**Kick-off: wearable mirror hand**

Our touring stage company builds its own props and worn equipment. The new show needs a second left hand, worn in front of the performer's own, that copies the performer's gestures and throws blue reflections into the hall. It gestures only and holds nothing. We need about ten a year. It is a mid-priced piece: cost matters, but looks and feel matter more.

**The hand**
- Adult size: wrist pivot to middle fingertip at most 215 mm, palm with the base of the thumb at most 100 mm wide.
- Every moving segment shows the audience a flat blue mirrored face, which our workshop can replace.
- Held upright, its face stands at most 90 mm in front of the forearm.
- Everything worn weighs at most 450 g.

**Motion**
- The performer rests with the wrist bent back 34°. Over the next 45° forward, the copy stays within 10° of the real wrist's movement.
- Each of the five digits follows its own. When a finger's knuckle and second joint bend 55° and 40°, the copy curls by at least 80° in all.
- Closing a digit takes no more than 5 N at the performer's fingertip.
- When the wrist is forced back to its limit, whatever carries its motion takes a 100 N pull undamaged.

**Use**
- Silent, and ready for a two-hour show without a pause.
- Indoor stages and dry evenings outdoors.
- The performer can take it off with the free hand, without tools.

**The wearer, in a thin knit glove**
- Forearm 56 × 42 mm at 22 mm behind the wrist, and 64 × 52 mm at 69 mm behind it.
- Hand 71 × 27 mm at 50 mm beyond the wrist.
- Last finger joints 16 mm across, thumb 22 mm.

Processes and suppliers are open.

**Design reasoning**

## What the gestures ask for

There are six inputs: one wrist and five digits. The design loads are 5 N at each fingertip and 100 N in the wrist drive. The performer can supply both, so the question is how to carry motion across the space between the two hands.

| Drive | Verdict |
|---|---|
| Six small servos | About 54 g before cell, board and leads. They can be heard, and need charging. Rejected |
| Pull cables in sheaths | Quiet, but they only pull, and sheath friction comes on top of the 5 N |
| Stiff rods, pivoted at both ends | Push and pull, quiet, no supply. Chosen |

There are therefore no motors, cables, hoses or electronics.

## Standing on the forearm

A front plate carries the hand. Two 12 mm shelves, hollowed for the forearm, hold its face 74 mm in front of the arm. With the hinge and mirror, the show face comes to 78 mm. A post between the shelves keeps them apart.

The worst case is the wrist forced back. The rods' 100 N then has a horizontal part of 94 N, whose line crosses the forearm's front 106 mm above the lower shelf. With the shelves 47 mm apart, the upper one presses on the arm with 94 × 106 / 47 = 212 N. The lower tape holds 212 − 94 = 118 N, or about 60 N a side. This is why there are two shelves and two closures.

## A wrist that copies another wrist

The two wrist axes lie 98 mm apart. A true parallelogram would copy exactly. With the new hand leaning back 22° at rest, though, its palm pivot would fall about 9 mm in front of the mirror. I use unequal cranks instead: 54 mm on the wearer's hand, 66 mm on the wooden palm, and rods of 64.5 mm between eyes. The first 45° of the wearer then give 39°, and 20° give 21°.

The wrist itself is a stock 40 × 25 butt hinge. Its pin lies 3.5 mm from the wood on either side. A square heel would meet the plate at 2·atan(3.5/17.1) = 23°, only 1° past rest. A 30° bevel on the heel moves that stop to 36.6°.

Two rods run from a bar under the hand strap to two lugs on the palm's back. Each carries 50 N and bows 5.7 mm off its line, so bending is 50 × 5.7 / 2.65 = 108 MPa in 3 mm rod. Aged 6061 yields at about 240 MPa.

## Three joints, one input

Each finger has three joints but only one rod. Pinned forks would leave two joints undetermined. They would also bind, because the fingers fan from −25° to +19° and the rod's path is not flat. Close-wound springs, 6 mm across in 0.7 mm wire, share the bend, return the finger and yield sideways.

Such a spring bends about the line where its coils touch, here 2.85 mm behind the glue face. With 3 mm mirrors and 6 mm gaps, the mirror edges meet at 2·atan(3/5.85) = 54°. Beyond that they roll on each other and the spring draws out. Each end of a spring is glued over its last 6 to 8 mm. Seats of 9 mm and more are 0.8 mm wider than the spring nearer the mouth, so those coils stay free.

The palm is split across and folds on three 7 mm springs of 1 mm wire. Coil for coil, these three are about eleven times as stiff as one finger spring, so the palm stays nearly flat until several fingers curl. The ball of the thumb hangs on two more springs.

## Arches over the fingertips

A saddle on the last finger bone carries a stalk. From its eye an arch passes over both fingertips to a post in the wooden tip. The post is a flat tab in a slot, so the slot sets the direction of its pivot.

- **Arch:** the ring finger's bows furthest, about 47 mm off the line between its eyes. 5 × 47 / 2.65 = 89 MPa.
- **Stalk foot:** hammered to 1.4 × 6.9 mm, with a section of 1.69 mm³ at the rivet hole. The thumb's is worst, at up to 5 × 47.5 / 1.69 = 141 MPa. Stalks are therefore 3.5 mm rod.

## Materials for ten sets a year

Ten sets pay for no moulds, so everything comes from board, sheet, rod and tape.

| Pieces | Material | Process | What it asks of the shape |
|---|---|---|---|
| Plate, shelves, palm, ball, finger blocks | Pine | Routed, bored in jigs | Flat outlines, straight bores |
| Post | Pine | Sawn | Plain bar |
| 17 mirrors | Blue mirror acrylic, 3 mm | Laser cut | Same outline as the block |
| Arches, palm rods, stalks | Aluminium 6061-T6 | Bent and flattened soft, then aged | Straight ends to flatten |
| Saddles, posts, bar, lugs | Aluminium 5052-H32 | Laser cut; formed or bent where needed | Lug and bar bends at one thickness inside radius |
| Straps and bands | Hook-and-loop tape | Cut to length | Length for an overlap |

Pine keeps the hand light. The middle finger's three blocks hold about 16 cm³: 8 g in pine, 19 g in solid acrylic. Pine also takes screws and epoxy. Mirrors sit on a film of neutral silicone, which lets the wood move and can be cut with a wire for replacement.

Bought parts are the hinge, springs, glove, screws, nuts, washers, rivets, brads and staples. The arches turn on M2 screws and the palm rods on M3. Each screw is free in one eye, threaded in the other and locked by a nut, with a nylon washer between the eyes.

## Putting it together and taking it off

1. Join shelves, post and front plate.
2. Screw on the hinge and lower palm, then glue the mirror over the hinge leaf.
3. Add the fold springs and upper palm. Screw on the lugs with their rods and bar.
4. Hang on the ball of the thumb, then string the fingers and thumb outward: spring, block, mirror, and last a post glued into each tip. Each spring stands on the floor of its seat, which sets the gap.
5. Fit the glove, forearm tapes and hand strap. Band on the saddles and pin the arches.

The pivots stay screwed after that. To take the hand off, the performer opens two forearm tapes, one strap and five bands.

## Check against the brief

| Target | Verdict |
|---|---|
| Wrist to fingertip ≤ 215 mm | Met, 194 mm |
| Palm ≤ 100 mm | Met, about 90 mm |
| Mirrored, replaceable faces | Met, 17 |
| Face ≤ 90 mm from the arm | Met, 78 mm |
| ≤ 450 g | Estimated 390 g; to be weighed |
| Wrist within 10° over 45° | Met, 6° at worst |
| Digits follow their own, curl ≥ 80° | Following: missed when the wrist bends, see cross-talk. Curl: estimated 100 to 120°; to be tested |
| ≤ 5 N to close | Estimated 2 N up to 0.7 of a fist, to be tested; missed beyond, up to 13.6 N |
| 100 N in the wrist drive | Rods met; palm bar, strap, lugs, hinge screws and lower tape to be tested |
| Silent, two-hour show | No motor or cell. Silence isn't shown, as mirror edges meet in a curl: listen for clicks, and soften the edges if they carry. Comfort to be tested |
| Dry stage use | To be tested |
| Off without tools | Met |
| Wearer's sizes | Met as drawn: shelves hollowed 56 × 42 and 64 × 52 mm, strap round 71 × 27 mm, saddles for 16 and 22 mm |
| Mid-priced | Not costed; parts and hours for ten sets to be priced before release |

I accept the lag of the wrist past 45°. The other points stay open:

- **Hinge screws.** They stand 4 mm from the plate's edge and may see about 150 N in the forced case. The pull test has to show that the pine holds; if it splits, a hinge with wider leaves must set them further from the edge.
- **Wrist past 45°.** The copy lags, and at 70° the rods reach dead centre. Beyond that the hand comes slowly back.
- **Full fist.** A wooden finger is closed at about 0.7 of a fist. Going on may put 13.6 N into an arch: 13.6 × 47 / 2.65 = 241 MPa, with no margin. The foot of the finger's stalk, about 39 mm from its eye, is worse off: up to 13.6 × 39 / 1.69 = 314 MPa, which would bend it for good. Before release, each finger's drive must get a sprung link that stays stiff at the 2 N of closing and gives below 5 N, far enough for the rest of the fist; its travel has to be worked out. The model doesn't have this link yet.
- **Cross-talk.** Bending the wrist by 45° with straight fingers may curl a wooden finger by up to 17° and the thumb by 28°. I know no cheap cure: can the show live with it? I need the buyer's answer before release.
- **Spring pull.** Nothing limits a spring's stretch. A tug of over 20 N on a finger may set it. A slack cord inside each finger spring, glued in at both ends, must take the tug first; the model has none yet.
- **Lower shelf.** Its horns thin to about 3 mm beside the arm and may snap in handling. They must be shortened, or the shelf cut from plywood.

design.py (build123d, millimetres) builds the pieces and their assembly, and ends with product, the parts list, where each made piece names the folder of its shop programs. Its other words: bodies: what moves as one, the first standing still; joins: how the copies of a body hold; joints: a tree, each at 0 in the pose drawn; stops: copies that meet at the end of a range; loops: pins that close a linkage; springs: their two ends; order: each copy with the way it comes from, and how far; show: about six seconds of the product at work; stands: false if it is held, hung or bolted down; mounted: what a wall, door or bench holds; set: formed after fitting; yearly: how many are made in a year; spec: the ratings, loads, sizes and flows of such a product; drives: what moves each axis; tools: tool points with their payload. Part 1 of 2:

FILE: design.py
"""Wearable mirror hand: a wooden left hand, faced with blue mirror, that copies the wearer's gestures.

Close-wound springs join its blocks. Aluminium arches lead from the wearer's fingertips to the wooden
ones, and two rods from the hand strap to the lower palm. A link's own frame has x across it, y along
it and z out of the mirror, with z = 0 on the glue face.
"""

import functools
import math
from collections import namedtuple

from build123d import *


# ---------------------------------------------------------------- bracket
PLATE_Z = 28  # the front plate's foot, above the hem of the glove
PLATE_T, PLATE_H = 15, 68.5
PLATE = [(-35, 0, 0), (35, 0, 0), (33.5, 32, 250), (26.5, PLATE_H, 13), (-26.5, PLATE_H, 13), (-33.5, 32, 250)]  # x, y, corner radius
SHELF_T = 12
ARM_FRONT = 74  # from the front plate's face to the forearm
Shelf = namedtuple("Shelf", "top width depth arm_w arm_d strap_from")
LOWER = Shelf(top=15, width=70, depth=82, arm_w=64, arm_d=52, strap_from=44)
UPPER = Shelf(top=62, width=62, depth=75, arm_w=56, arm_d=42, strap_from=36)
POST_W, POST_D = 18, 14
POST_H = UPPER.top - SHELF_T - LOWER.top
POST_Y = ARM_FRONT - POST_D / 2
Screw = namedtuple("Screw", "d length pilot clear")
PLATE_SCREW, PLATE_SCREW_X = Screw(4, 35, 2.5, 4.2), 26.5
POST_SCREW, POST_SCREW_X = Screw(3, 30, 2, 3.2), 3  # one through each shelf, set apart so that their points pass
BRAD_D, BRAD_L, BRAD_X = 1.4, 25, (-21, -7, 7, 21)
STAPLE_CROWN, STAPLE_LEG, STAPLE_T, STAPLE_W = 11.4, 12, 0.6, 0.75
STAPLE_AT, STAPLE_SLANT = (6, 10.5, 15), 35  # from the end of a tape; slanted, so that the legs stand in two lines of the grain

# ---------------------------------------------------------------- wrist hinge
HINGE_L, HINGE_W, HINGE_T, HINGE_KNUCKLE, HINGE_PIN, HINGE_MIDDLE = 40, 25, 1, 4.2, 2.2, 22
HINGE_HOLE_X, HINGE_HOLE_Y, HINGE_HOLE, HINGE_CSK = 13, 7.5, 3.3, 5.3  # the holes of a stock 40 x 25 butt hinge
HINGE_SCREW = Screw(2.5, 12, 1.6, HINGE_HOLE)  # a size down, which leaves 1.5 diameters of wood to the edge
LEAF_SCREW = HINGE_SCREW._replace(length=10)  # in the palm, where it ends short of the heel's bevel
HINGE_SUNK = HINGE_CSK / 2 - HINGE_SCREW.d  # a screw's head lies so far under the face of its leaf
WRIST_GAP = 3.5  # from the hinge pin to the wood on either side
RECESS_W, RECESS_L, RECESS_R = 42, 13.5, 3  # the palm's leaf is let in under the mirror

# ---------------------------------------------------------------- palm
MIRROR_T, PALM_T, BLOCK_T = 3, 16, 14
BEVEL_FROM, BEVEL_ANGLE = 8, 30  # from this depth on the heel is bevelled, so that the hand can lean back
BALL_CLEAR = 1  # the ball of the thumb is bevelled so much further, and the palm alone meets the front plate
FOLD_Y, FOLD_GAP = 62, 3.5
FOLD_X, FOLD_DEPTH = (-22, 0, 22), 6.5
SEAM = (-19.5, WRIST_GAP), (-42, FOLD_Y)  # the slanted edge that carries the ball of the thumb
SEAM_GAP = 1.2
SEAM_SPRINGS = -17, -3  # from the middle of that edge
LOWER_PALM = [(*SEAM[0], 0), (36, WRIST_GAP, 3), (43.5, 34, 100), (41, FOLD_Y, 0), (*SEAM[1], 0)]
UPPER_PALM = [(-45, FOLD_Y + FOLD_GAP, 0), (41, FOLD_Y + FOLD_GAP, 0), (41.5, 90, 5), (9, 107, 50), (-23, 104.5, 45), (-44, 89, 4)]
BALL = [(-30.5, 0, 0), (31, 0, 0), (31.5, 3.5, 1.5), (-1, 17, 30), (-28, 8, 8)]

# ---------------------------------------------------------------- digits
GAP = 6  # between two blocks; from 54 degrees on, their mirrors roll on each other and the spring draws out
SPRING_D, FOLD_SPRING_D, SPRING_DEPTH = 6, 7, 5.5  # the springs' axes lie so far under the glue face
SPRING_WIRE, FOLD_WIRE = 0.7, 1  # a finger curls from its knuckle outward, and closes with about 2 N at the band
SPRING_SKIN = 0.18
FOLD_AXIS = FOLD_DEPTH - (FOLD_SPRING_D - FOLD_WIRE) / 2  # a close-wound spring bends about the line on which its coils touch
SEAM_AXIS = SPRING_DEPTH - (SPRING_D - SPRING_WIRE) / 2
GLUE_PLAY, GLUED = 0.2, 6  # a seat is so much wider than its spring over so much of its depth, for the epoxy
RELIEF = 0.8  # nearer its mouth a deep seat is so much wider than the spring, whose coils stay dry and free there
LEAD_IN = 0.3  # at the mouth of each seat
BLOCKS = {  # width at the root, width at the end, length
    "First": (20, 19, 25), "Long first": (20, 19, 27),
    "Narrow middle": (17, 16, 21), "Wide middle": (19, 19, 23), "Short middle": (17, 15, 20)}
TIPS = {  # width at the root, width at the end, length, corner radius
    "Narrow": (17, 15, 22, 7), "Wide": (18, 17, 22, 8), "Short": (16, 14, 17, 5), "Thumb": (18, 15, 30, 7)}
TIP_SLOPE, TIP_SLOPE_RUN = 15, 16  # the back of a tip thins toward its end
TIP_POST_AT = 5  # from the end of the tip
ROOT_SEAT, END_SEAT, TIP_SEAT = 7, 9, 6  # how far a spring reaches into a first block, a middle block, a tip
SEAT_WEB = 5  # between the two seats of a block; each spring stands on its floor, which sets the gap
Finger = namedtuple("Finger", "blocks tip root splay twist bends palm_seat")
FINGERS = {  # root on the upper palm; splay toward the little finger; twist about its length; bend of each joint
    "Index": Finger(("First", "Narrow middle"), "Narrow", (-32, 97.5), -25, -20, (56, 41, 22), 19),
    "Middle": Finger(("First", "Wide middle"), "Wide", (-9.5, 105.5), 0, -7, (0, 17, -6), 26),
    "Ring": Finger(("Long first", "Narrow middle"), "Narrow", (12, 105), 7, -7, (0, -13, 0), 26),
    "Little": Finger(("First", "Short middle"), "Short", (33.5, 94), 19, 5, (18, -13, -6), 18)}
THUMB = [(-14, 0, 0), (14, 0, 0), (22, 35, 0), (3.5, 40, 0)]
THUMB_ROOT, THUMB_SPLAY, THUMB_TWIST, THUMB_GAP = (11, 12), 25, -15, 4  # on the ball
THUMB_END, THUMB_END_SPLAY, THUMB_END_TWIST, THUMB_END_GAP = (12.5, 37.5), 32, -32, 7  # on the thumb block
LOWER_SEAT, UPPER_SEAT, BALL_SEAT, THUMB_SEAT = 18, 8, 7, 17  # how deep the springs sit in these blocks

WRIST_BEND, BALL_BEND, THUMB_BEND, THUMB_END_BEND = -22, 2, -5, -9

# ---------------------------------------------------------------- rods
ROD_D, STALK_D = 3, 3.5  # the stalks are a size up, so that their riveted feet bear a fist
Stock = namedtuple("Stock", "d flat_t flat_w run_out eye_at")  # an end is hammered flat, flush with one side
ROD, STALK = (Stock(d, 0.4 * d, 1.96 * d, 1.2 * d, d) for d in (ROD_D, STALK_D))
Pivot = namedtuple("Pivot", "d length hole head_d nut_af washer_d washer_t")  # a nylon washer lies between the two eyes
ARCH_PIVOT, ROD_PIVOT = Pivot(2, 6, 2.2, 4, 4, 5, 0.3), Pivot(3, 8, 3.2, 5.6, 5.5, 7, 0.5)
PIVOT_PLAY = 0.1  # a pivot screw is free in one eye, set for play in the other, and locked by its nut
EAR_WASHER_D, EAR_WASHER_T = 9, 0.8
TAB_T, TAB_W, TAB_EYE, TAB_LEAD_IN = 1.5, 4, 6, 0.5  # an eye post is flat, so that its slot sets the way of its pivot
TAB_SLOT, TAB_FLOOR = TAB_T + 0.1, 5  # the slot's width, and its floor behind the glue face, on which the post stands
TIP_PIVOT = 18  # behind the glue face
THUMB_POST_TURN = -14  # it keeps the two pivots of the thumb's arch parallel
PALM_ROD_LEG, PALM_ROD_BEND, PALM_ROD_R = 30, 22, 30  # level from its ear, then down to its lug in one even bend
LUG_T, LUG_L, LUG_FOOT = 1.5, 20, 11  # two lugs on the back of the lower palm take the rods past the fold's springs
LUG_PIVOT, LUG_REACH, LUG_EYE_R = 6.5, 16, 3.5  # a lug's eye: behind the palm, and beyond the middle of its foot
LUG_SCREW, LUG_SCREW_HEAD, LUG_SCREW_X, LUG_SCREW_PITCH = Screw(2.9, 13, 2, 3.2), (5.5, 2.4), 6, 10  # two pan heads in each foot
ARCH_LEG = 14
Arch = namedtuple("Arch", "bends eye_turn at_tip at_stalk")
ARCHES = {  # bends: feed, turn, angle, radius; turn of the far eye; angle of each pivot
    "Index": Arch([(ARCH_LEG, 268, 45, 95), (6, 0, 30, 95), (6, 14, 34, 70)], 1, -132, -84),
    "Middle": Arch([(ARCH_LEG, 270, 40, 50), (6, -8, 52, 95), (6, 21, 22, 75)], -1, -35, -25),
    "Ring": Arch([(ARCH_LEG, 267, 37, 80), (6, -3, 39, 75), (6, 11, 43, 65)], 0, -22, -28),
    "Little": Arch([(ARCH_LEG, 252, 29, 115), (6, 5, 41, 105), (6, 47, 20, 55)], -2, -55, -24),
    "Thumb": Arch([(ARCH_LEG, 281, 48, 65), (6, -16, 21, 80)], 10, -24, -93)}
STALK_BEND, STALK_L, STALK_EYE_TURN = (15.5, 0, 114, 2 * STALK_D), 34, 270
THUMB_STALK_L, THUMB_EYE_TURN = 60, 240
STALK_FOOT, RIVET_AT = 11, (3, 9)  # flat, bedded in epoxy and riveted to the saddle
RIVET_D, RIVET_HOLE, RIVET_HEAD, RIVET_TAIL = 1.6, 1.7, 2.8, 2.7  # its head lies flush inside the saddle

# ---------------------------------------------------------------- what the wearer puts on
CLOTH = 0.8
FINGER_R, THUMB_R = 8, 11  # a gloved finger and the thumb under their bands
SADDLE_T, SADDLE_L, SADDLE_FLAT, SADDLE_LIP, SADDLE_CORNER = 1, 18, 4, 1.5, 1.2
BAND_T, BAND_W, BAND_TAIL = 1, 10, 24
LAP_PLAY = 0.1  # the pile between two layers of tape
TAPE_T, TAPE_TAIL, TAPE_TAIL_ANGLE = 1.5, 16, 50
STRAP_W, STRAP_Y, STRAP_X = 15, 50, 2  # the hand strap, from the wearer's wrist; it passes above the web of the thumb
HAND_W, HAND_T = 71, 27  # the hand under it
BAR_T, BAR_W, BAR_EAR, BAR_PIVOT = 1.5, 20, 13, 8  # ear and pivot stand so far off the glove
BAR_X, BAR_SPAN = 7, 44  # it lies toward the little finger, so that its inner ear leaves the thumb its way
BAR_WAIST = 14  # its web hides behind the strap
WEARER_WRIST, WEARER_BEND = (0, 96, PLATE_Z + 78), -34
WRIST_W, WRIST_D, HEM_W, HEM_D = 56, 40, 70, 58
ARM_SWELL = (66, 54), (64, 51), (60, 46)  # the forearm swells between the two tapes
HAND_ROWS = [  # y from the wrist, x and z of the middle, width, thickness
    (0, 0, 0, WRIST_W, WRIST_D), (11, -1, 0, 59, 38), (22, -1, 0, 65, 34), (32, 0, 0, 69, 30),
    *((STRAP_Y + k * STRAP_W / 2, STRAP_X, 0, HAND_W, HAND_T) for k in (-1, 0, 1)),
    (65, 4, -1, 75, 26), (73, 8, -2, 82, 24), (81, 10, -4, 78, 22), (89, 8, -4, 62, 17), (94, 6, -4, 44, 9)]
HEEL = 30  # the bend of the wrist runs out over this length
GLOVE_DIGITS = {  # knuckle on the hand; its radius; from the second joint to the band
    "Index": ((-13.5, 82, -2), 9.6, 26), "Middle": ((5, 87, -4), 9.6, 26), "Ring": ((24.5, 81, -5), 9.2, 24),
    "Little": ((38.5, 67, -3), 10, 18), "Thumb": ((-26, 14, 4), 13, 20)}
JOINT_SWELL, FINGERTIP_AT = 0.8, 22  # a second joint's radius is so much larger; the fingertip lies so far beyond the band
GLOVE_SEAM_W, GLOVE_SEAM_DEPTH, HEM_SEAM_Z = 0.8, 0.3, 10
SIDE_SEAM_AT, SIDE_SEAM_SLANT = 11, 10  # it lies before the middle of the wrist, and runs back to the side of the little finger


# ================================================================ where things stand
def flexed(angle, gap):
    """From the end of one block to the root of the next, across a spring that is bent by angle."""
    return Pos(0, gap / 2) * Rot(angle, 0, 0) * Pos(0, gap / 2)


def seated(at, splay, twist=0):
    """The mouth of a spring's seat, and the twist that the next block has about that spring."""
    return Pos(*at) * Rot(0, 0, -splay) * Pos(0, 0, -SPRING_DEPTH) * Rot(0, twist, 0) * Pos(0, 0, SPRING_DEPTH)


def rod_path(bends, last):
    """The centre line of a rod that starts along +z, and the frame at its end."""
    at, side, edges = Location(), 0, []
    for feed, turn, angle, radius in [*bends, (last, 0, 0, 0)]:
        start, at, side = at.position, at * Pos(0, 0, feed), side + turn
        edges.append(Edge.make_line(start, at.position))
        if angle:
            arc = [at * Rot(0, 0, side) * Pos(radius, 0) * Rot(0, a, 0) * Pos(-radius, 0) * Rot(0, 0, -side) for a in (0, angle / 2, angle)]
            edges.append(Edge.make_three_point_arc(*(p.position for p in arc)))
            at = arc[-1]
    return edges, at


def far_end(bends, last, turn=0):
    """Looks back along the rod from its far end, with x toward the flush side."""
    return rod_path(bends, last)[1] * Rot(0, 0, turn) * Rot(180, 0, 0)


def eye_on(stock):
    """On a rod's end: z out of the flush face, y along the rod."""
    return Pos(stock.d / 2, 0, stock.eye_at) * Rot(0, 90, 0) * Rot(0, 0, 90)


EYE = eye_on(ROD)


def pivoted(angle, pivot=ARCH_PIVOT):
    """From one eye to the eye that turns on it."""
    return Pos(0, 0, pivot.washer_t + PIVOT_PLAY) * Rot(0, 0, angle) * Rot(0, 180, 0)


def nail_r(name):
    return THUMB_R if name == "Thumb" else FINGER_R


def stalk_on_saddle(name):
    return Pos(0, nail_r(name) + SADDLE_T + STALK_D / 2, -SADDLE_L / 2) * Rot(0, 0, 90)


def rivet_places(r):
    """On the inner face of a saddle, with z outward."""
    return [Pos(0, r, at - SADDLE_L / 2) * Rot(-90, 0, 0) for at in RIVET_AT]


def post_slot(kind):
    """The middle of the floor of the slot in a tip."""
    return Pos(0, TIPS[kind][2] - TIP_POST_AT, -TAB_FLOOR) * Rot(0, 0, THUMB_POST_TURN if kind == "Thumb" else 0)


FRONT = Pos(0, 0, PLATE_Z) * Rot(90, 0, 0)
WRIST = FRONT * Pos(0, PLATE_H + WRIST_GAP, HINGE_KNUCKLE / 2)
PALM_LEAF = WRIST * Rot(WRIST_BEND, 0, 0)
PALM = PALM_LEAF * Pos(0, 0, HINGE_T - HINGE_KNUCKLE / 2)
SEAM_WAY = Vector(SEAM[1]) - Vector(SEAM[0])
SEAM_EDGE = Pos(Vector(SEAM[0]) + SEAM_WAY / 2) * Rot(0, 0, math.degrees(math.atan2(SEAM_WAY.Y, SEAM_WAY.X)))
BALL_AT = PALM * SEAM_EDGE * flexed(BALL_BEND, SEAM_GAP)
PALM_BEVEL = Pos(0, WRIST_GAP, -BEVEL_FROM)  # where a bevel begins, with x along it and the wood toward y
BALL_BEVEL = (SEAM_EDGE * Pos(0, SEAM_GAP)).inverse() * PALM_BEVEL * Pos(0, BALL_CLEAR)
THUMB_MOUTH = BALL_AT * seated(THUMB_ROOT, THUMB_SPLAY, THUMB_TWIST)
THUMB_AT = THUMB_MOUTH * flexed(THUMB_BEND, THUMB_GAP)
THUMB_END_MOUTH = THUMB_AT * seated(THUMB_END, THUMB_END_SPLAY, THUMB_END_TWIST)
HAND = Pos(*WEARER_WRIST) * Rot(90 + WEARER_BEND, 0, 0)
STRAP_AT = HAND * Pos(STRAP_X, STRAP_Y) * Rot(-90, 0, 0)  # y toward the back of the hand, z toward the fingers
STALK_FAR = {False: far_end([STALK_BEND], STALK_L, STALK_EYE_TURN), True: far_end([], THUMB_STALK_L, THUMB_EYE_TURN)}  # finger, thumb
PALM_ROD_BENDS = [(PALM_ROD_LEG, 90, PALM_ROD_BEND, PALM_ROD_R)]
PALM_ROD_CHORD = (EYE.inverse() * far_end(PALM_ROD_BENDS, PALM_ROD_LEG) * EYE).position  # from eye to eye

Digit = namedtuple("Digit", "mouths links arch tip_eye stalk_eye nail")


@functools.cache
def digit(name):
    """The chain of one digit: from the palm through its blocks, its arch and its stalk to the wearer's fingernail."""
    thumb, arch = name == "Thumb", ARCHES[name]
    if thumb:
        tip, mouths, links = "Thumb", [THUMB_MOUTH, THUMB_END_MOUTH], [THUMB_AT, THUMB_END_MOUTH * flexed(THUMB_END_BEND, THUMB_END_GAP)]
    else:
        finger = FINGERS[name]
        tip, mouths, links = finger.tip, [PALM * seated(finger.root, finger.splay, finger.twist)], []
        for bend, block in zip(finger.bends, [*finger.blocks, None]):
            links.append(mouths[-1] * flexed(bend, GAP))
            if block:
                mouths.append(links[-1] * Pos(0, BLOCKS[block][2]))
    tip_eye = links[-1] * post_slot(tip) * Pos(TAB_T / 2, 0, TAB_FLOOR - TIP_PIVOT) * Rot(0, 90, 0)
    arch_at = tip_eye * pivoted(arch.at_tip) * EYE.inverse()
    stalk_eye = arch_at * far_end(arch.bends, ARCH_LEG, arch.eye_turn) * EYE * pivoted(arch.at_stalk)
    nail = stalk_eye * (stalk_on_saddle(name) * STALK_FAR[thumb] * eye_on(STALK)).inverse()
    return Digit(mouths, links, arch_at, tip_eye, stalk_eye, nail)


def ear_x(side):
    return BAR_X + side * BAR_SPAN / 2


def ear_eye(side):
    """The outer face of an ear of the palm bar, at its pivot; side is 1 toward the little finger."""
    return HAND * Pos(ear_x(side), STRAP_Y, HAND_T / 2 + BAR_PIVOT) * Rot(0, side * 90, 0)


# The lugs sit so low on the palm that the wooden wrist keeps within 6 degrees of the wearer's over the first 45.
EAR = (PALM.inverse() * ear_eye(1)).position
LUG_EYE_Y = EAR.Y - math.sqrt(PALM_ROD_CHORD.length**2 - (EAR.Z + PALM_T + LUG_PIVOT) ** 2)
LUG_HOLES = [Pos(LUG_SCREW_X, LUG_T, side * LUG_SCREW_PITCH / 2) * Rot(-90, 0, 0) for side in (-1, 1)]


def lug_at(side):
    """A lug on the lower palm, with y out of the palm's back and z toward the fingers."""
    return Pos(ear_x(side) - LUG_T * (side > 0), LUG_EYE_Y - LUG_REACH, -PALM_T) * Rot(-90, 0, 0)


def lug_eye(side):
    return PALM * Pos(ear_x(side), LUG_EYE_Y, -PALM_T - LUG_PIVOT) * Rot(0, side * 90, 0)


def palm_rod(side):
    """The inner rod is the outer one turned end for end."""
    near, far = (ear_eye(side), lug_eye(side))[::side]
    way = (near.inverse() * far).position
    angle = math.atan2(-way.X, way.Y) - math.atan2(PALM_ROD_CHORD.X, PALM_ROD_CHORD.Y)
    return near * pivoted(math.degrees(angle), ROD_PIVOT) * EYE.inverse()


def shelf_at(shelf):
    return Pos(0, PLATE_T, PLATE_Z + shelf.top)


def tape_at(shelf, side):
    """The stapled end of a forearm tape; the hook tape, on the thumb side, is turned over."""
    return shelf_at(shelf) * Pos(side * shelf.width / 2, shelf.strap_from, -SHELF_T / 2) * Rot(0, 90 - side * 90, 0)


# ================================================================ wood and mirrors
Bore = namedtuple("Bore", "at along d depth mouth")  # depth: of the full diameter; mouth: its countersink


def outline(corners):
    with BuildSketch() as sketch:
        Polygon(*(corner[:2] for corner in corners), align=None)
        for x, y, radius in corners:
            if radius:
                fillet(sketch.vertices().sort_by_distance((x, y, 0))[0], radius)
    return sketch.sketch


def drill(bores):
    """Drills into the part that is being built; each hole ends in the point of a 118 degree drill."""
    low = (Align.CENTER, Align.CENTER, Align.MIN)
    for bore in bores:
        mouth, r = Plane(bore.at, z_dir=bore.along), bore.d / 2
        with Locations(mouth.offset(-2)):
            Cylinder(r, bore.depth + 2, align=low, mode=Mode.SUBTRACT)
        with Locations(mouth.offset(bore.depth)):
            Cone(r, 0, r / math.tan(math.radians(59)), align=low, mode=Mode.SUBTRACT)
        if bore.mouth:
            with Locations(mouth.offset(-1.5)):
                Cone(bore.mouth / 2 + 1.5, r / 2, (bore.mouth - r) / 2 + 1.5, align=low, mode=Mode.SUBTRACT)


def seat(mouth, depth, way=-1, d=SPRING_D, under=SPRING_DEPTH):
    """The bores of a spring's seat; it runs from the mouth toward the wrist, or away from it with way = 1."""
    at = mouth * Pos(0, 0, -under)
    glued = Bore(at.position, Plane(at).y_dir * way, d + GLUE_PLAY, depth, 0)
    *inner, outer = [glued, glued._replace(d=d + RELIEF, depth=depth - GLUED)] if depth >= 1.5 * GLUED else [glued]
    return [*inner, outer._replace(mouth=outer.d + 2 * LEAD_IN)]


def pilot(at, along, screw, depth, mouth=0):
    return Bore(Vector(at), Vector(along), screw.pilot, depth, mouth)


def clearance(at, along, screw, depth):
    return Bore(Vector(at), Vector(along), screw.clear, depth, 2 * screw.d + 0.2)


def board(corners, thickness, bores):
    with BuildPart() as part:
        extrude(outline(corners), amount=-thickness)
        drill(bores)
    return part.part


def bevel(edge):
    """The wedge that a bevel takes off the heel."""
    run = PALM_T * math.tan(math.radians(BEVEL_ANGLE))
    with BuildPart() as wedge:
        with BuildSketch(Plane.YZ):
            Polygon((-run, PALM_T), (-run, -PALM_T), (run, -PALM_T), align=None)
        extrude(amount=FOLD_Y, both=True)
    return edge * wedge.part


DOWN, UP, BACK = (0, 0, -1), (0, 0, 1), (0, 1, 0)
HINGE_SINK = HINGE_HOLE + 0.1  # the cone of a hinge screw passes its leaf
PLATE_BORES = [
    *(clearance((side * PLATE_SCREW_X, LOWER.top - SHELF_T / 2, 0), DOWN, PLATE_SCREW, PLATE_T) for side in (-1, 1)),
    *(pilot((side * HINGE_HOLE_X, PLATE_H + WRIST_GAP - HINGE_HOLE_Y, 0), DOWN, HINGE_SCREW, HINGE_SCREW.length, HINGE_SINK) for side in (-1, 1))]
LOWER_SHELF_BORES = [
    clearance((-POST_SCREW_X, POST_Y - PLATE_T, -SHELF_T), UP, POST_SCREW, SHELF_T),
    *(pilot((side * PLATE_SCREW_X, 0, -SHELF_T / 2), BACK, PLATE_SCREW, PLATE_SCREW.length - PLATE_T + 1) for side in (-1, 1))]
UPPER_SHELF_BORES = [clearance((POST_SCREW_X, POST_Y - PLATE_T, 0), DOWN, POST_SCREW, SHELF_T)]
POST_BORES = [pilot(at, along, POST_SCREW, POST_SCREW.length - SHELF_T + 0.5) for at, along in (((-POST_SCREW_X, 0, 0), UP), ((POST_SCREW_X, 0, POST_H), DOWN))]
LOWER_PALM_BORES = [
    *(bore for x in FOLD_X for bore in seat(Pos(x, FOLD_Y), LOWER_SEAT, -1, FOLD_SPRING_D, FOLD_DEPTH)),
    *(bore for x in SEAM_SPRINGS for bore in seat(SEAM_EDGE * Pos(x, 0), LOWER_SEAT)),
    *(pilot((side * HINGE_HOLE_X, HINGE_HOLE_Y, -HINGE_T), DOWN, LEAF_SCREW, LEAF_SCREW.length, HINGE_SINK) for side in (-1, 1)),
    *(pilot((lug_at(side) * hole * Pos(0, 0, -LUG_T)).position, UP, LUG_SCREW, LUG_SCREW.length - 1) for side in (-1, 1) for hole in LUG_HOLES)]
UPPER_PALM_BORES = [
    *(bore for x in FOLD_X for bore in seat(Pos(x, FOLD_Y + FOLD_GAP), UPPER_SEAT, 1, FOLD_SPRING_D, FOLD_DEPTH)),
    *(bore for f in FINGERS.values() for bore in seat(seated(f.root, f.splay), f.palm_seat))]
BALL_BORES = [*(bore for x in SEAM_SPRINGS for bore in seat(Pos(x, 0), BALL_SEAT, 1)), *seat(seated(THUMB_ROOT, THUMB_SPLAY), BALL_SEAT)]
THUMB_BORES = [*seat(Pos(), THUMB_SEAT, 1), *seat(seated(THUMB_END, THUMB_END_SPLAY), THUMB_SEAT)]


def block_corners(kind):
    root, end, length = BLOCKS[kind]
    return [(-root / 2, 0, 0), (root / 2, 0, 0), (end / 2, length, 0), (-end / 2, length, 0)]


def tip_corners(kind):
    root, end, length, radius = TIPS[kind]
    return [(-root / 2, 0, 0), (root / 2, 0, 0), (end / 2, length, radius), (-end / 2, length, radius)]


def block_seats(kind):
    """The depths of the seats at a block's root and at its end."""
    both = BLOCKS[kind][2] - SEAT_WEB
    return (both - END_SEAT, END_SEAT) if "middle" in kind else (ROOT_SEAT, both - ROOT_SEAT)


def block_bores(kind):
    root, end = block_seats(kind)
    return [*seat(Pos(), root, 1), *seat(Pos(0, BLOCKS[kind][2]), end)]


def tip_back(kind, y):
    """The height of a tip's back at y."""
    return -BLOCK_T + max(y - (TIPS[kind][2] - TIP_SLOPE_RUN), 0) * math.tan(math.radians(TIP_SLOPE))


def tip_seat(kind):
    return END_SEAT if kind == "Thumb" else TIP_SEAT


def tip_bores(kind):
    return seat(Pos(), tip_seat(kind), 1)


def shelf_outline(shelf):
    with BuildSketch() as sketch:
        Rectangle(shelf.width, shelf.depth, align=(Align.CENTER, Align.MIN))
        with Locations((0, ARM_FRONT - PLATE_T + shelf.arm_d / 2)):
            SlotOverall(shelf.arm_w, shelf.arm_d, mode=Mode.SUBTRACT)  # the hollow for the forearm
    return sketch.sketch


def shelf_board(shelf, bores):
    with BuildPart() as part:
        extrude(shelf_outline(shelf), amount=-SHELF_T)
        drill(bores)
    return part.part


def make_front_plate():
    return board(PLATE, PLATE_T, PLATE_BORES)


def make_lower_shelf():
    return shelf_board(LOWER, LOWER_SHELF_BORES)


def make_upper_shelf():
    return shelf_board(UPPER, UPPER_SHELF_BORES)


def make_shelf_post():
    with BuildPart() as part:
        with BuildSketch():
            Rectangle(POST_W, POST_D)
        extrude(amount=POST_H)
        drill(POST_BORES)
    return part.part


def make_lower_palm():
    with BuildPart() as part:
        extrude(outline(LOWER_PALM), amount=-PALM_T)
        with BuildSketch():
            RectangleRounded(RECESS_W + 2 * RECESS_R, 2 * RECESS_L, RECESS_R)
        extrude(amount=-HINGE_T, mode=Mode.SUBTRACT)
        add(bevel(PALM_BEVEL), mode=Mode.SUBTRACT)
        drill(LOWER_PALM_BORES)
    return part.part


def make_upper_palm():
    return board(UPPER_PALM, PALM_T, UPPER_PALM_BORES)


def make_thumb_ball():
    with BuildPart() as part:
        add(board(BALL, BLOCK_T, BALL_BORES))
        add(bevel(BALL_BEVEL), mode=Mode.SUBTRACT)
    return part.part


def make_thumb_block():
    return board(THUMB, BLOCK_T, THUMB_BORES)


def block(kind):
    return board(block_corners(kind), BLOCK_T, block_bores(kind))


def tip(kind):
    width, _, length, _ = TIPS[kind]
    with BuildPart() as part:
        extrude(outline(tip_corners(kind)), amount=-BLOCK_T)
        with BuildSketch(Plane.YZ):
            Polygon((length - TIP_SLOPE_RUN, -BLOCK_T), (length + 1, -BLOCK_T), (length + 1, tip_back(kind, length + 1)), align=None)
        extrude(amount=width, both=True, mode=Mode.SUBTRACT)
        with BuildSketch(Plane(post_slot(kind))):
            SlotCenterToCenter(TAB_W, TAB_SLOT, rotation=90)
        extrude(amount=-BLOCK_T, mode=Mode.SUBTRACT)
        drill(tip_bores(kind))
    return part.part


def mirror_plate(corners):
    with BuildPart() as part:
        extrude(outline(corners), amount=MIRROR_T)
    return part.part


def make_first_block():
    return block("First")


def make_long_first_block():
    return block("Long first")


def make_narrow_middle_block():
    return block("Narrow middle")


def make_wide_middle_block():
    return block("Wide middle")


def make_short_middle_block():
    return block("Short middle")


def make_narrow_tip():
    return tip("Narrow")


def make_wide_tip():
    return tip("Wide")


def make_short_tip():
    return tip("Short")


def make_thumb_tip():
    return tip("Thumb")


def make_lower_palm_mirror():
    return mirror_plate(LOWER_PALM)


def make_upper_palm_mirror():
    return mirror_plate(UPPER_PALM)


def make_thumb_ball_mirror():
    return mirror_plate(BALL)


def make_thumb_mirror():
    return mirror_plate(THUMB)


def make_first_mirror():
    return mirror_plate(block_corners("First"))


def make_long_first_mirror():
    return mirror_plate(block_corners("Long first"))


def make_narrow_middle_mirror():
    return mirror_plate(block_corners("Narrow middle"))


def make_wide_middle_mirror():
    return mirror_plate(block_corners("Wide middle"))


def make_short_middle_mirror():
    return mirror_plate(block_corners("Short middle"))


def make_narrow_tip_mirror():
    return mirror_plate(tip_corners("Narrow"))


def make_wide_tip_mirror():
    return mirror_plate(tip_corners("Wide"))


def make_short_tip_mirror():
    return mirror_plate(tip_corners("Short"))


def make_thumb_tip_mirror():
    return mirror_plate(tip_corners("Thumb"))


# ================================================================ rods
End = namedtuple("End", "flat turn hole")  # a flattened end: its length, its flush side, its eye's hole (0: a riveted foot)
Rod = namedtuple("Rod", "bends last near far stock", defaults=(ROD,))
ARCH_EYE, ROD_EYE = (End(2 * ROD.eye_at, 0, pivot.hole) for pivot in (ARCH_PIVOT, ROD_PIVOT))
FOOT, TAPPED_EYE = End(STALK_FOOT, 180, 0), End(2 * STALK.eye_at, 0, ARCH_PIVOT.d)
RODS = {
    **{name: Rod(a.bends, ARCH_LEG, ARCH_EYE, ARCH_EYE._replace(turn=a.eye_turn)) for name, a in ARCHES.items()},
    "Palm rod": Rod(PALM_ROD_BENDS, PALM_ROD_LEG, ROD_EYE, ROD_EYE),
    "Stalk": Rod([STALK_BEND], STALK_L, FOOT, TAPPED_EYE._replace(turn=STALK_EYE_TURN), STALK),
    "Thumb stalk": Rod([], THUMB_STALK_L, FOOT, TAPPED_EYE._replace(turn=THUMB_EYE_TURN), STALK)}


def rod_ends(spec):
    """Each flattened end, with the frame that looks from it along the rod."""
    return [(spec.near, Rot(0, 0, spec.near.turn)), (spec.far, far_end(spec.bends, spec.last, spec.far.turn))]


def flattened_end(end, stock):
    with BuildPart() as part:
        with BuildSketch(Plane.YZ.offset(stock.d / 2)):
            with Locations((0, stock.eye_at if end.hole else 0)):
                Rectangle(stock.flat_w, end.flat - (stock.eye_at if end.hole else 0), align=(Align.CENTER, Align.MIN))
                if end.hole:
                    Circle(stock.flat_w / 2)
            with Locations(*[(0, at) for at in ([stock.eye_at] if end.hole else RIVET_AT)]):
                Circle((end.hole or RIVET_HOLE) / 2, mode=Mode.SUBTRACT)
        extrude(amount=-stock.flat_t)
        with BuildSketch(Plane.XY.offset(end.flat)):
            with Locations(((stock.d - stock.flat_t) / 2, 0)):
                RectangleRounded(stock.flat_t, stock.flat_w, 0.05)
        with BuildSketch(Plane.XY.offset(end.flat + stock.run_out)):
            RectangleRounded(stock.d - 0.05, stock.d - 0.05, stock.d / 2 - 0.05)
        loft(ruled=True)
    return part.part


def rod(name):
    spec = RODS[name]
    edges, end = rod_path(spec.bends, spec.last)
    first, last = (0, 0, spec.near.flat + spec.stock.run_out), end * Pos(0, 0, -spec.far.flat - spec.stock.run_out)
    if spec.bends:
        round_part = [Edge.make_line(first, edges[0] @ 1), *edges[1:-1], Edge.make_line(edges[-1] @ 0, last.position)]
    else:
        round_part = [Edge.make_line(first, last.position)]
    with BuildPart() as part:
        with BuildSketch(Plane(first)):
            Circle(spec.stock.d / 2)
        sweep(path=Wire(round_part))
        for flat, frame in rod_ends(spec):
            add(frame * flattened_end(flat, spec.stock))
    return part.part


def make_index_arch():
    return rod("Index")


def make_middle_arch():
    return rod("Middle")


def make_ring_arch():
    return rod("Ring")


def make_little_arch():
    return rod("Little")


def make_thumb_arch():
    return rod("Thumb")


def make_palm_rod():
    return rod("Palm rod")


def make_stalk():
    return rod("Stalk")


def make_thumb_stalk():
    return rod("Thumb stalk")


# ================================================================ sheet metal and tapes
Strip = namedtuple("Strip", "start heading steps last thickness width")  # steps: flat, inner radius, angle to the left


def way(heading):
    return Vector(1, 0).rotate(Axis.Z, heading)


def wrapped(lead, heading, forms, leave, last, thickness, width):
    """A strip that comes in at heading, is laid anticlockwise round the forms (x, y, radius), and leaves them again."""
    headings, flats = [heading], [lead]
    for (x0, y0, r0), (x1, y1, r1) in zip(forms, forms[1:]):
        apart = math.hypot(x1 - x0, y1 - y0)
        headings.append(math.degrees(math.atan2(y1 - y0, x1 - x0) + math.asin((r0 - r1) / apart)))
        flats.append(math.sqrt(apart**2 - (r0 - r1) ** 2))
    steps = [(flat, form[2], (b - a) % 360) for flat, form, a, b in zip(flats, forms, headings, [*headings[1:], leave])]
    return Strip(Vector(forms[0][:2]) + way(heading - 90) * forms[0][2] - way(heading) * lead, heading, steps, last, thickness, width)


def saddle_strip(r):
    return wrapped(SADDLE_LIP, 90, [(s * SADDLE_FLAT / 2, SADDLE_FLAT / 2, r - SADDLE_FLAT / 2) for s in (1, -1)], 270, SADDLE_LIP, SADDLE_T, SADDLE_L)


def band_strip(r, tail=2):
    """Round the finger's pad, over the saddle and the stalk, and half round again on its own beginning."""
    pad, wing, lift = r + SADDLE_T, r + SADDLE_T - SADDLE_FLAT / 2, BAND_T + LAP_PLAY
    forms = [(0, SADDLE_T, pad), (SADDLE_FLAT / 2, SADDLE_FLAT / 2, wing), (0, pad, STALK_D), (-SADDLE_FLAT / 2, SADDLE_FLAT / 2, wing + lift), (0, SADDLE_T, pad + lift)]
    return wrapped(SADDLE_LIP, 270, forms, 90, tail, BAND_T, BAND_W)


def tape_strip(shelf, hook):
    """From the shelf's edge round the back of the arm; the hook tape lies over the loop tape and ends in a tab."""
    flat = shelf.arm_w - shelf.arm_d
    radius = (shelf.width - flat) / 2
    lead = ARM_FRONT - PLATE_T + shelf.arm_d - radius - shelf.strap_from
    if hook:
        forms = [(x, lead, radius + TAPE_T) for x in (-radius - TAPE_T, -radius - flat)]
        return wrapped(lead, 90, forms, 180 + TAPE_TAIL_ANGLE, TAPE_TAIL, TAPE_T, SHELF_T)
    return wrapped(lead, 90, [(-radius, lead, radius)], 180, flat, TAPE_T, SHELF_T)


def hand_strap_strip():
    """Round the hand and over the palm bar, and across the back of the hand a second time."""
    side, first, lift = (HAND_W - HAND_T) / 2, (HAND_T + BAR_T) / 2, TAPE_T + LAP_PLAY
    forms = [(-side, -BAR_T / 2, first), (side - BAR_T, (lift - BAR_T) / 2, first + lift / 2), (-side, -BAR_T / 2, first + lift)]
    return wrapped(HAND_W / 2, 180, forms, 180 + TAPE_TAIL_ANGLE, TAPE_TAIL * 3 / 4, TAPE_T, STRAP_W)


BAR_BEND_X, BAR_SLOT_W, BAR_SLOT_H = BAR_SPAN / 2 - 2 * BAR_T, STRAP_W + 1, 2 * BAR_T + 1  # the strap runs through both bends
BAR_SHOULDER = BAR_BEND_X - 4
STRIPS = {
    "Saddle": saddle_strip(FINGER_R), "Thumb saddle": saddle_strip(THUMB_R),
    "Palm lug": wrapped(2 * LUG_EYE_R, 270, [(2 * LUG_T, 2 * LUG_T, LUG_T)], 360, LUG_FOOT - 2 * LUG_T, LUG_T, LUG_L),
    "Palm bar": wrapped(BAR_EAR - 2 * BAR_T, 90, [(s * BAR_BEND_X, -HAND_T / 2 - 2 * BAR_T, BAR_T) for s in (1, -1)], 270, BAR_EAR - 2 * BAR_T, BAR_T, BAR_W),
    "Finger band": band_strip(FINGER_R), "Little band": band_strip(FINGER_R, BAND_TAIL), "Thumb band": band_strip(THUMB_R),
    "Hand strap": hand_strap_strip(),
    "Lower loop tape": tape_strip(LOWER, False), "Lower hook tape": tape_strip(LOWER, True),
    "Upper loop tape": tape_strip(UPPER, False), "Upper hook tape": tape_strip(UPPER, True)}


def strip_section(spec):
    with BuildSketch() as sketch:
        with BuildLine():
            ends = []
            for out in (0, spec.thickness):
                at, heading = spec.start + way(spec.heading - 90) * out, spec.heading
                first = at
                for flat, radius, angle in spec.steps:
                    at = JernArc(Line(at, at + way(heading) * flat) @ 1, way(heading), radius + out, angle) @ 1
                    heading += angle
                ends.append((first, Line(at, at + way(heading) * spec.last) @ 1))
            for inner, outer in zip(*ends):
                Line(inner, outer)
        make_face()
    return sketch.sketch


def strip(name):
    with BuildPart() as part:
        extrude(strip_section(STRIPS[name]), amount=STRIPS[name].width / 2, both=True)
    return part.part


def saddle(name, r):
    with BuildPart() as part:
        add(strip(name))
        with BuildSketch(Plane.YZ):
            with Locations((SADDLE_FLAT / 2 - SADDLE_LIP, 0)):
                RectangleRounded(2 * r, SADDLE_L, SADDLE_CORNER, align=(Align.MIN, Align.CENTER))
        extrude(amount=2 * r, both=True, mode=Mode.INTERSECT)
        with Locations(*[place * Rot(180, 0, 0) for place in rivet_places(r)]):
            CounterSinkHole(RIVET_HOLE / 2, RIVET_HEAD / 2, depth=2 * SADDLE_T, counter_sink_angle=90)
    return part.part


def make_saddle():
    return saddle("Saddle", FINGER_R)


def make_thumb_saddle():
    return saddle("Thumb saddle", THUMB_R)


def make_eye_post():
    with BuildPart() as part:
        with BuildSketch() as sketch:
            Rectangle(TIP_PIVOT - TAB_FLOOR, TAB_W, align=(Align.MAX, Align.CENTER))
            chamfer(sketch.vertices().group_by(Axis.X)[0], TAB_LEAD_IN)
            Circle(TAB_EYE / 2)
        extrude(amount=-TAB_T)
        Hole(ARCH_PIVOT.d / 2)
    return part.part


def make_palm_lug():
    with BuildPart() as part:
        add(strip("Palm lug"))
        with BuildSketch(Plane.YZ):
            with Locations((LUG_PIVOT, LUG_REACH)):
                Circle(LUG_EYE_R)
                Rectangle(2 * LUG_EYE_R, LUG_REACH, align=(Align.CENTER, Align.MAX))
        extrude(amount=LUG_T)
        with Locations(Pos(LUG_T, LUG_PIVOT, LUG_REACH) * Rot(0, 90, 0)):
            Hole(ROD_PIVOT.d / 2)
        with Locations(*LUG_HOLES):
            Hole(LUG_SCREW.clear / 2)
    return part.part


def make_palm_bar():
    glove = -HAND_T / 2
    with BuildPart() as part:
        add(strip("Palm bar"))
        with BuildSketch(Plane.YZ):
            with Locations((glove - BAR_EAR + BAR_W / 2, 0)):
                Circle(BAR_W / 2)
                Rectangle(BAR_W, BAR_W, align=(Align.MIN, Align.CENTER))
            with Locations((glove - BAR_PIVOT, 0)):
                Circle(ROD_PIVOT.d / 2, mode=Mode.SUBTRACT)
        extrude(amount=BAR_SPAN, both=True, mode=Mode.INTERSECT)
        with Locations(*[(side * (BAR_BEND_X - 1 + BAR_SLOT_H), glove, 0) for side in (-1, 1)]):
            Box(2 * BAR_SLOT_H, 2 * BAR_SLOT_H, BAR_SLOT_W, mode=Mode.SUBTRACT)
        with BuildSketch(Plane.XZ.offset(-glove)):
            with Locations(*[(0, side * (BAR_WAIST + BAR_W) / 2) for side in (-1, 1)]):
                RectangleRounded(2 * BAR_SHOULDER, BAR_W, (BAR_W - BAR_WAIST) / 2)
        extrude(amount=BAR_T, mode=Mode.SUBTRACT)
    return part.part


def make_finger_band():
    return strip("Finger band")


def make_little_band():
    return strip("Little band")


def make_thumb_band():
    return strip("Thumb band")


def make_hand_strap():
    return strip("Hand strap")


def make_lower_loop_tape():
    return strip("Lower loop tape")


def make_lower_hook_tape():
    return strip("Lower hook tape")


def make_upper_loop_tape():
    return strip("Upper loop tape")


def make_upper_hook_tape():
    return strip("Upper hook tape")


# ================================================================ bought: the glove
MITRE = Pos(*WEARER_WRIST) * Rot(WEARER_BEND / 2, 0, 0)  # where cuff and hand meet


def sleeve(rows, inset=0, ruled=False):
    with BuildPart() as part:
        for at, width, depth in rows:
            with BuildSketch(Plane(at)):
                SlotOverall(width - 2 * inset, depth - 2 * inset)
        loft(ruled=ruled)
    return part.part


def seam(plane, under, one_side=False):
    """The groove of a seam that lies in a plane, down to the shape under it."""
    with BuildPart() as part:
        with Locations(plane):
            Box(200, 400, GLOVE_SEAM_W, align=(Align.MIN if one_side else Align.CENTER, Align.CENTER, Align.CENTER))
        add(under, mode=Mode.SUBTRACT)
    return part.part


def make_glove_cuff():
    def row(z, width, depth):
        return Pos(0, ARM_FRONT + depth / 2, z), width, depth

    lower, upper = ([row(PLATE_Z + s.top - k * SHELF_T / 2, s.arm_w, s.arm_d) for k in (2, 0)] for s in (LOWER, UPPER))
    hem = [row(0, HEM_W, HEM_D), row(PLATE_Z / 2, HEM_W - 2, HEM_D - 2)]
    between = [row(PLATE_Z + LOWER.top + k * POST_H / 4, *size) for k, size in enumerate(ARM_SWELL, 1)]
    rows = [*hem, *lower, *between, *upper, (MITRE, WRIST_W, WRIST_D)]
    with BuildPart() as part:
        add(sleeve(rows, ruled=True))
        add(sleeve(rows, CLOTH, ruled=True), mode=Mode.SUBTRACT)
        under = sleeve(rows, GLOVE_SEAM_DEPTH, ruled=True)
        add(seam(Plane.XZ.offset(SIDE_SEAM_AT - WEARER_WRIST[1]), under, one_side=True), mode=Mode.SUBTRACT)
        add(seam(Plane.XY.offset(HEM_SEAM_Z), under), mode=Mode.SUBTRACT)
    return part.part


def finger_end_at(name):
    return digit(name).nail * Pos(0, 0, -GLOVE_DIGITS[name][2])


def finger_root_at(name):
    knuckle, joint = (HAND * Pos(*GLOVE_DIGITS[name][0])).position, Plane(finger_end_at(name))
    along = (joint.origin - knuckle).normalized()
    return Location(Plane(knuckle, x_dir=joint.y_dir.cross(along), z_dir=along))


def finger_end(name, inset=0):
    band, joint, r = GLOVE_DIGITS[name][2], nail_r(name) + JOINT_SWELL, nail_r(name) - inset
    ball = joint - CLOTH / 2 - inset
    with BuildPart() as part:
        with BuildSketch(Plane.XZ):
            with Locations((0, band + SADDLE_L / 2)):
                Ellipse(r, FINGERTIP_AT - SADDLE_L / 2 - inset)
            Circle(ball)
            Polygon((0, 0), (ball, 0), (r, band - SADDLE_L / 2), (r, band + SADDLE_L / 2), (0, band + SADDLE_L / 2), align=None)
            with Locations((0, -0.7 * joint)):
                Rectangle(2 * joint, 100, align=(Align.MIN, Align.MIN), mode=Mode.INTERSECT)
        revolve(axis=Axis.Z)
    return part.part


def finger_root(name, inset=0):
    ball, length = GLOVE_DIGITS[name][1], (finger_end_at(name).position - finger_root_at(name).position).length
    with BuildPart() as part:
        with BuildSketch(Plane.XZ):
            with BuildLine():
                heel = math.sqrt((ball - inset) ** 2 - (ball / 2) ** 2)
                RadiusArc((heel, -ball / 2), (ball - inset, 0), inset - ball)
                Polyline((ball - inset, 0), (nail_r(name) + JOINT_SWELL - inset, length), (0, length), (0, -ball / 2), (heel, -ball / 2))
            make_face()
        revolve(axis=Axis.Z)
    return part.part


def make_glove_end(name):
    with BuildPart() as part:
        add(finger_end(name))
        add(finger_end(name, CLOTH), mode=Mode.SUBTRACT)
        add(seam(Plane.XZ, finger_end(name, GLOVE_SEAM_DEPTH)), mode=Mode.SUBTRACT)
    return part.part


def make_glove_root(name):
    with BuildPart() as part:
        add(finger_root(name))
        add(finger_root(name, CLOTH), mode=Mode.SUBTRACT)
        add(seam(Plane.XZ, finger_root(name, GLOVE_SEAM_DEPTH)), mode=Mode.SUBTRACT)
        add(finger_root_at(name).inverse() * finger_end_at(name) * finger_end(name), mode=Mode.SUBTRACT)
    return part.part.solids().sort_by(SortBy.VOLUME)[-1]


def make_glove_hand():
    rows = [(Pos(x, y, z) * Rot(-90 - WEARER_BEND / 2 * max(1 - y / HEEL, 0), 0, 0), w, t) for y, x, z, w, t in HAND_ROWS]
    with BuildPart() as part:
        add(sleeve(rows))
        add(sleeve([*rows[:-1], (rows[-1][0] * Pos(0, 0, -CLOTH), *rows[-1][1:])], CLOTH), mode=Mode.SUBTRACT)
        add(seam(Plane(Pos(0, 0, SIDE_SEAM_AT) * Rot(-SIDE_SEAM_SLANT, 0, 0)), sleeve(rows, GLOVE_SEAM_DEPTH), one_side=True), mode=Mode.SUBTRACT)
        for name in GLOVE_DIGITS:
            add(HAND.inverse() * finger_root_at(name) * finger_root(name), mode=Mode.SUBTRACT)
    return part.part.solids().sort_by(SortBy.VOLUME)[-1]


# ================================================================ bought: springs, hinge and fasteners
Coil = namedtuple("Coil", "mouth bend gap before after finish d wire under", defaults=(SPRING_D, SPRING_WIRE, SPRING_DEPTH))
BLACK, BRIGHT = "blackened steel", "zinc steel"


def finger_coils(name):
    finger, mouths = FINGERS[name], digit(name).mouths
    first, middle = map(block_seats, finger.blocks)
    return {
        f"{name} knuckle spring": Coil(mouths[0], finger.bends[0], GAP, finger.palm_seat, first[0], BLACK),
        f"{name} second spring": Coil(mouths[1], finger.bends[1], GAP, first[1], middle[0], BRIGHT),
        f"{name} end spring": Coil(mouths[2], finger.bends[2], GAP, middle[1], TIP_SEAT, BRIGHT)}


COILS = {
    "Fold spring": Coil(PALM * Pos(0, FOLD_Y), 0, FOLD_GAP, LOWER_SEAT, UPPER_SEAT, BLACK, FOLD_SPRING_D, FOLD_WIRE, FOLD_DEPTH),
    "Seam spring": Coil(PALM * SEAM_EDGE, BALL_BEND, SEAM_GAP, LOWER_SEAT, BALL_SEAT, BLACK),
    "Thumb root spring": Coil(THUMB_MOUTH, THUMB_BEND, THUMB_GAP, BALL_SEAT, THUMB_SEAT, BLACK),
    "Thumb end spring": Coil(THUMB_END_MOUTH, THUMB_END_BEND, THUMB_END_GAP, THUMB_SEAT, tip_seat("Thumb"), BRIGHT),
    **{key: coil for name in FINGERS for key, coil in finger_coils(name).items()}}


def make_spring(name):
    coil = COILS[name]
    start, end = Pos(0, 0, -coil.under), flexed(coil.bend, coil.gap) * Pos(0, 0, -coil.under)
    knee = start.position + Vector(0, coil.gap / 2 + coil.under * math.tan(math.radians(coil.bend / 2)))
    middle, ribs = Edge.make_bezier(start.position, knee, end.position), 2 * round(coil.gap / coil.wire)
    free = [(Pos(middle @ (k / ribs)) * Rot(coil.bend * k / ribs, 0, 0), k % 2) for k in range(ribs + 1)]
    stations = [(start * Pos(0, -coil.before), 0), *free, (end * Pos(0, coil.after), 0)]
    with BuildPart() as part:
        for wall, mode in enumerate((Mode.ADD, Mode.SUBTRACT)):
            for at, groove in stations:
                with BuildSketch(Plane(at * Rot(90, 0, 0))):
                    Circle(coil.d / 2 - SPRING_SKIN * (groove + wall))
            loft(ruled=True, mode=mode)
    return part.part


def hinge_leaf(side, knuckles):
    """One leaf, open flat; the pin lies along x through the origin. Knuckles: middle and length of each."""
    back = -HINGE_KNUCKLE / 2
    with BuildPart() as leaf:
        with BuildSketch(Plane.XY.offset(back)):
            with Locations((0, side * (HINGE_W / 2 + HINGE_KNUCKLE / 2 + 0.2) / 2)):
                RectangleRounded(HINGE_L, HINGE_W / 2 - HINGE_KNUCKLE / 2 - 0.2, 0.5)
            for x, length in knuckles:
                with Locations((x, side * HINGE_KNUCKLE / 2)):
                    Rectangle(length, HINGE_KNUCKLE)
        extrude(amount=HINGE_T)
        for x, length in knuckles:
            with Locations((x, 0, 0)):
                Cylinder(HINGE_KNUCKLE / 2, length, rotation=(0, 90, 0))
        with Locations(*[(x, side * HINGE_HOLE_Y, back + HINGE_T) for x in (-HINGE_HOLE_X, HINGE_HOLE_X)]):
            CounterSinkHole(HINGE_HOLE / 2, HINGE_CSK / 2, counter_sink_angle=90)
        Cylinder(HINGE_PIN / 2 + 0.03 * (side < 0), HINGE_L, rotation=(0, 90, 0), mode=Mode.SUBTRACT if side < 0 else Mode.ADD)
    return leaf.part


def make_hinge_fixed_leaf():
    return hinge_leaf(-1, [(0, HINGE_MIDDLE - 0.15)])

def make_hinge_moving_leaf():
    return hinge_leaf(1, [(side * (HINGE_L + HINGE_MIDDLE) / 4, (HINGE_L - HINGE_MIDDLE) / 2) for side in (-1, 1)])


def cross_recess(top, size):
    for turn in (0, 90):
        with Locations(Pos(0, 0, top) * Rot(0, 0, turn)):
            Box(size, size / 4, size * 0.7, mode=Mode.SUBTRACT)


def make_wood_screw(screw):
    r = screw.d / 2
    with BuildPart() as part:
        with BuildSketch(Plane.XZ):
            Polygon((0, 0), (0, -screw.length), (0.1 * r, -screw.length), (r, 2.4 * r - screw.length), (r, -r), (2 * r, 0), align=None)
        revolve(axis=Axis.Z)
        cross_recess(0, screw.d)
    return part.part


def pan_screw(d, length, head_d, head_h, point=0):
    with BuildPart() as part:
        Cylinder(head_d / 2, head_h, align=(Align.CENTER, Align.CENTER, Align.MIN))
        fillet(part.edges().sort_by(Axis.Z)[-1], head_h / 2)
        Cylinder(d / 2, length, align=(Align.CENTER, Align.CENTER, Align.MAX))
        if point:
            chamfer(part.edges().sort_by(Axis.Z)[0], point)
        cross_recess(head_h, d)
    return part.part


def make_lug_screw():
    return pan_screw(LUG_SCREW.d, LUG_SCREW.length, *LUG_SCREW_HEAD, point=0.4 * LUG_SCREW.d)


def make_pivot_screw(pivot):
    return pan_screw(pivot.d, pivot.length, pivot.head_d, 0.8 * pivot.d)


def make_pivot_nut(pivot):
    with BuildPart() as part:
        with BuildSketch():
            RegularPolygon(pivot.nut_af / 2, 6, major_radius=False)
            Circle(pivot.d / 2, mode=Mode.SUBTRACT)
        extrude(amount=0.8 * pivot.d)
    return part.part


def make_pivot_washer(pivot):
    with BuildPart() as part:
        with BuildSketch():
            Circle(pivot.washer_d / 2)
            Circle(pivot.hole / 2, mode=Mode.SUBTRACT)
        extrude(amount=pivot.washer_t)
    return part.part


def make_ear_washer():
    return make_pivot_washer(ROD_PIVOT._replace(washer_d=EAR_WASHER_D, washer_t=EAR_WASHER_T))


def make_rivet():
    r, head, tail, grip = RIVET_D / 2, RIVET_HEAD / 2, RIVET_TAIL / 2, SADDLE_T + STALK.flat_t
    with BuildPart() as part:
        with BuildSketch(Plane.XZ):
            Polygon((0, 0), (head, 0), (r, head - r), (r, grip), (tail, grip), (tail, grip + r), (0, grip + r), align=None)
        revolve(axis=Axis.Z)
    return part.part


def make_brad():
    r, head = BRAD_D / 2, 0.75 * BRAD_D
    with BuildPart() as part:
        with BuildSketch(Plane.XZ):
            Polygon((0, 0), (0, -BRAD_L), (0.1 * r, -BRAD_L), (r, 3.2 * r - BRAD_L), (r, -2.2 * r), (head, -r), (head, 0), align=None)
        revolve(axis=Axis.Z)
    return part.part


def make_staple():
    top = (Align.CENTER, Align.MAX)
    with BuildPart() as part:
        with BuildSketch(Plane.XZ):
            with Locations((0, STAPLE_T)):
                Rectangle(STAPLE_CROWN, STAPLE_LEG, align=top)
            Rectangle(STAPLE_CROWN - 2 * STAPLE_T, STAPLE_LEG, align=top, mode=Mode.SUBTRACT)
        extrude(amount=STAPLE_W / 2, both=True)
    return part.part


DIGITS = [*FINGERS, "Thumb"]
SIDES = (1, -1)
ARCH_PIVOTS = [  # each tapped eye, what lies between its face and its nut, and the body that carries it: 1-5 tips, 6-10 stalks
    *((digit(name).tip_eye, TAB_T, f"{name.lower()} tip") for name in DIGITS),
    *((digit(name).stalk_eye, STALK.flat_t, f"wearer {name.lower()} end") for name in DIGITS)]
ROD_PIVOTS = [  # 1-2 palm bar, 3-4 lugs
    *((ear_eye(side), BAR_T + EAR_WASHER_T, "wearer hand") for side in SIDES),
    *((lug_eye(side), LUG_T, "lower palm") for side in SIDES)]


def screw_at(eye, pivot):
    return eye * Pos(0, 0, pivot.washer_t + ROD.flat_t + 2 * PIVOT_PLAY)


def behind(eye, thickness):
    return eye * Pos(0, 0, -thickness) * Rot(180, 0, 0)


if __name__ == "__main__":
    index, middle, ring, little, thumb = map(digit, DIGITS)
    first_block, first_mirror, narrow_block, narrow_mirror = make_first_block(), make_first_mirror(), make_narrow_middle_block(), make_narrow_middle_mirror()
    narrow_tip, narrow_tip_mirror = make_narrow_tip(), make_narrow_tip_mirror()
    plate_screw, post_screw, hinge_screw, leaf_screw = map(make_wood_screw, (PLATE_SCREW, POST_SCREW, HINGE_SCREW, LEAF_SCREW))
    (screw, nut, washer), (rod_screw, rod_nut, rod_washer) = ((make_pivot_screw(p), make_pivot_nut(p), make_pivot_washer(p)) for p in (ARCH_PIVOT, ROD_PIVOT))
    brad, staple, rivet, lug_screw, ear_washer = make_brad(), make_staple(), make_rivet(), make_lug_screw(), make_ear_washer()
    eye_post, rod_to_palm, lug = make_eye_post(), make_palm_rod(), make_palm_lug()
    finger_saddle, stalk, band = make_saddle(), make_stalk(), make_finger_band()
    springs = {name: make_spring(name) for name in COILS}
    hinge_head = Pos(0, 0, HINGE_T - HINGE_KNUCKLE / 2 - HINGE_SUNK)

    def spring(name, x=0):
        return COILS[name].mouth * Pos(x, 0) * springs[name]

    assembly = Compound(children=[
        FRONT * make_front_plate(),  # Front plate-1
        shelf_at(LOWER) * make_lower_shelf(),  # Lower shelf-1
        shelf_at(UPPER) * make_upper_shelf(),  # Upper shelf-1
        Pos(0, POST_Y, PLATE_Z + LOWER.top) * make_shelf_post(),  # Shelf post-1
        *[FRONT * Pos(side * PLATE_SCREW_X, LOWER.top - SHELF_T / 2) * plate_screw for side in SIDES],  # Plate screw
        Pos(-POST_SCREW_X, POST_Y, PLATE_Z + LOWER.top - SHELF_T) * Rot(180, 0, 0) * post_screw,  # Post screw-1
        Pos(POST_SCREW_X, POST_Y, PLATE_Z + UPPER.top) * post_screw,  # Post screw-2
        *[FRONT * Pos(x, UPPER.top - SHELF_T / 2) * brad for x in BRAD_X],  # Brad
        tape_at(LOWER, 1) * make_lower_loop_tape(),  # Lower loop tape-1
        tape_at(LOWER, -1) * make_lower_hook_tape(),  # Lower hook tape-1
        tape_at(UPPER, 1) * make_upper_loop_tape(),  # Upper loop tape-1
        tape_at(UPPER, -1) * make_upper_hook_tape(),  # Upper hook tape-1
        *[tape_at(shelf, side) * Pos(TAPE_T, y) * Rot(0, 90, 90 + STAPLE_SLANT) * staple for side in SIDES for shelf in (LOWER, UPPER) for y in STAPLE_AT],  # Staple
        WRIST * make_hinge_fixed_leaf(),  # Hinge fixed leaf-1
        PALM_LEAF * make_hinge_moving_leaf(),  # Hinge moving leaf-1
        *[WRIST * Pos(side * HINGE_HOLE_X, -HINGE_HOLE_Y) * hinge_head * hinge_screw for side in SIDES],  # Hinge screw
        *[PALM_LEAF * Pos(side * HINGE_HOLE_X, HINGE_HOLE_Y) * hinge_head * leaf_screw for side in SIDES],  # Leaf screw
        PALM * make_lower_palm(),  # Lower palm-1
        PALM * make_lower_palm_mirror(),  # Lower palm mirror-1
        PALM * make_upper_palm(),  # Upper palm-1
        PALM * make_upper_palm_mirror(),  # Upper palm mirror-1
        BALL_AT * make_thumb_ball(),  # Thumb ball-1
        BALL_AT * make_thumb_ball_mirror(),  # Thumb ball mirror-1
        thumb.links[0] * make_thumb_block(),  # Thumb block-1
        thumb.links[0] * make_thumb_mirror(),  # Thumb mirror-1
        thumb.links[1] * make_thumb_tip(),  # Thumb tip-1
        thumb.links[1] * make_thumb_tip_mirror(),  # Thumb tip mirror-1
        *[finger.links[0] * first_block for finger in (index, middle, little)],  # First block
        *[finger.links[0] * first_mirror for finger in (index, middle, little)],  # First mirror
        ring.links[0] * make_long_first_block(),  # Long first block-1
        ring.links[0] * make_long_first_mirror(),  # Long first mirror-1
        *[finger.links[1] * narrow_block for finger in (index, ring)],  # Narrow middle block
        *[finger.links[1] * narrow_mirror for finger in (index, ring)],  # Narrow middle mirror
        middle.links[1] * make_wide_middle_block(),  # Wide middle block-1
        middle.links[1] * make_wide_middle_mirror(),  # Wide middle mirror-1
        little.links[1] * make_short_middle_block(),  # Short middle block-1
        little.links[1] * make_short_middle_mirror(),  # Short middle mirror-1
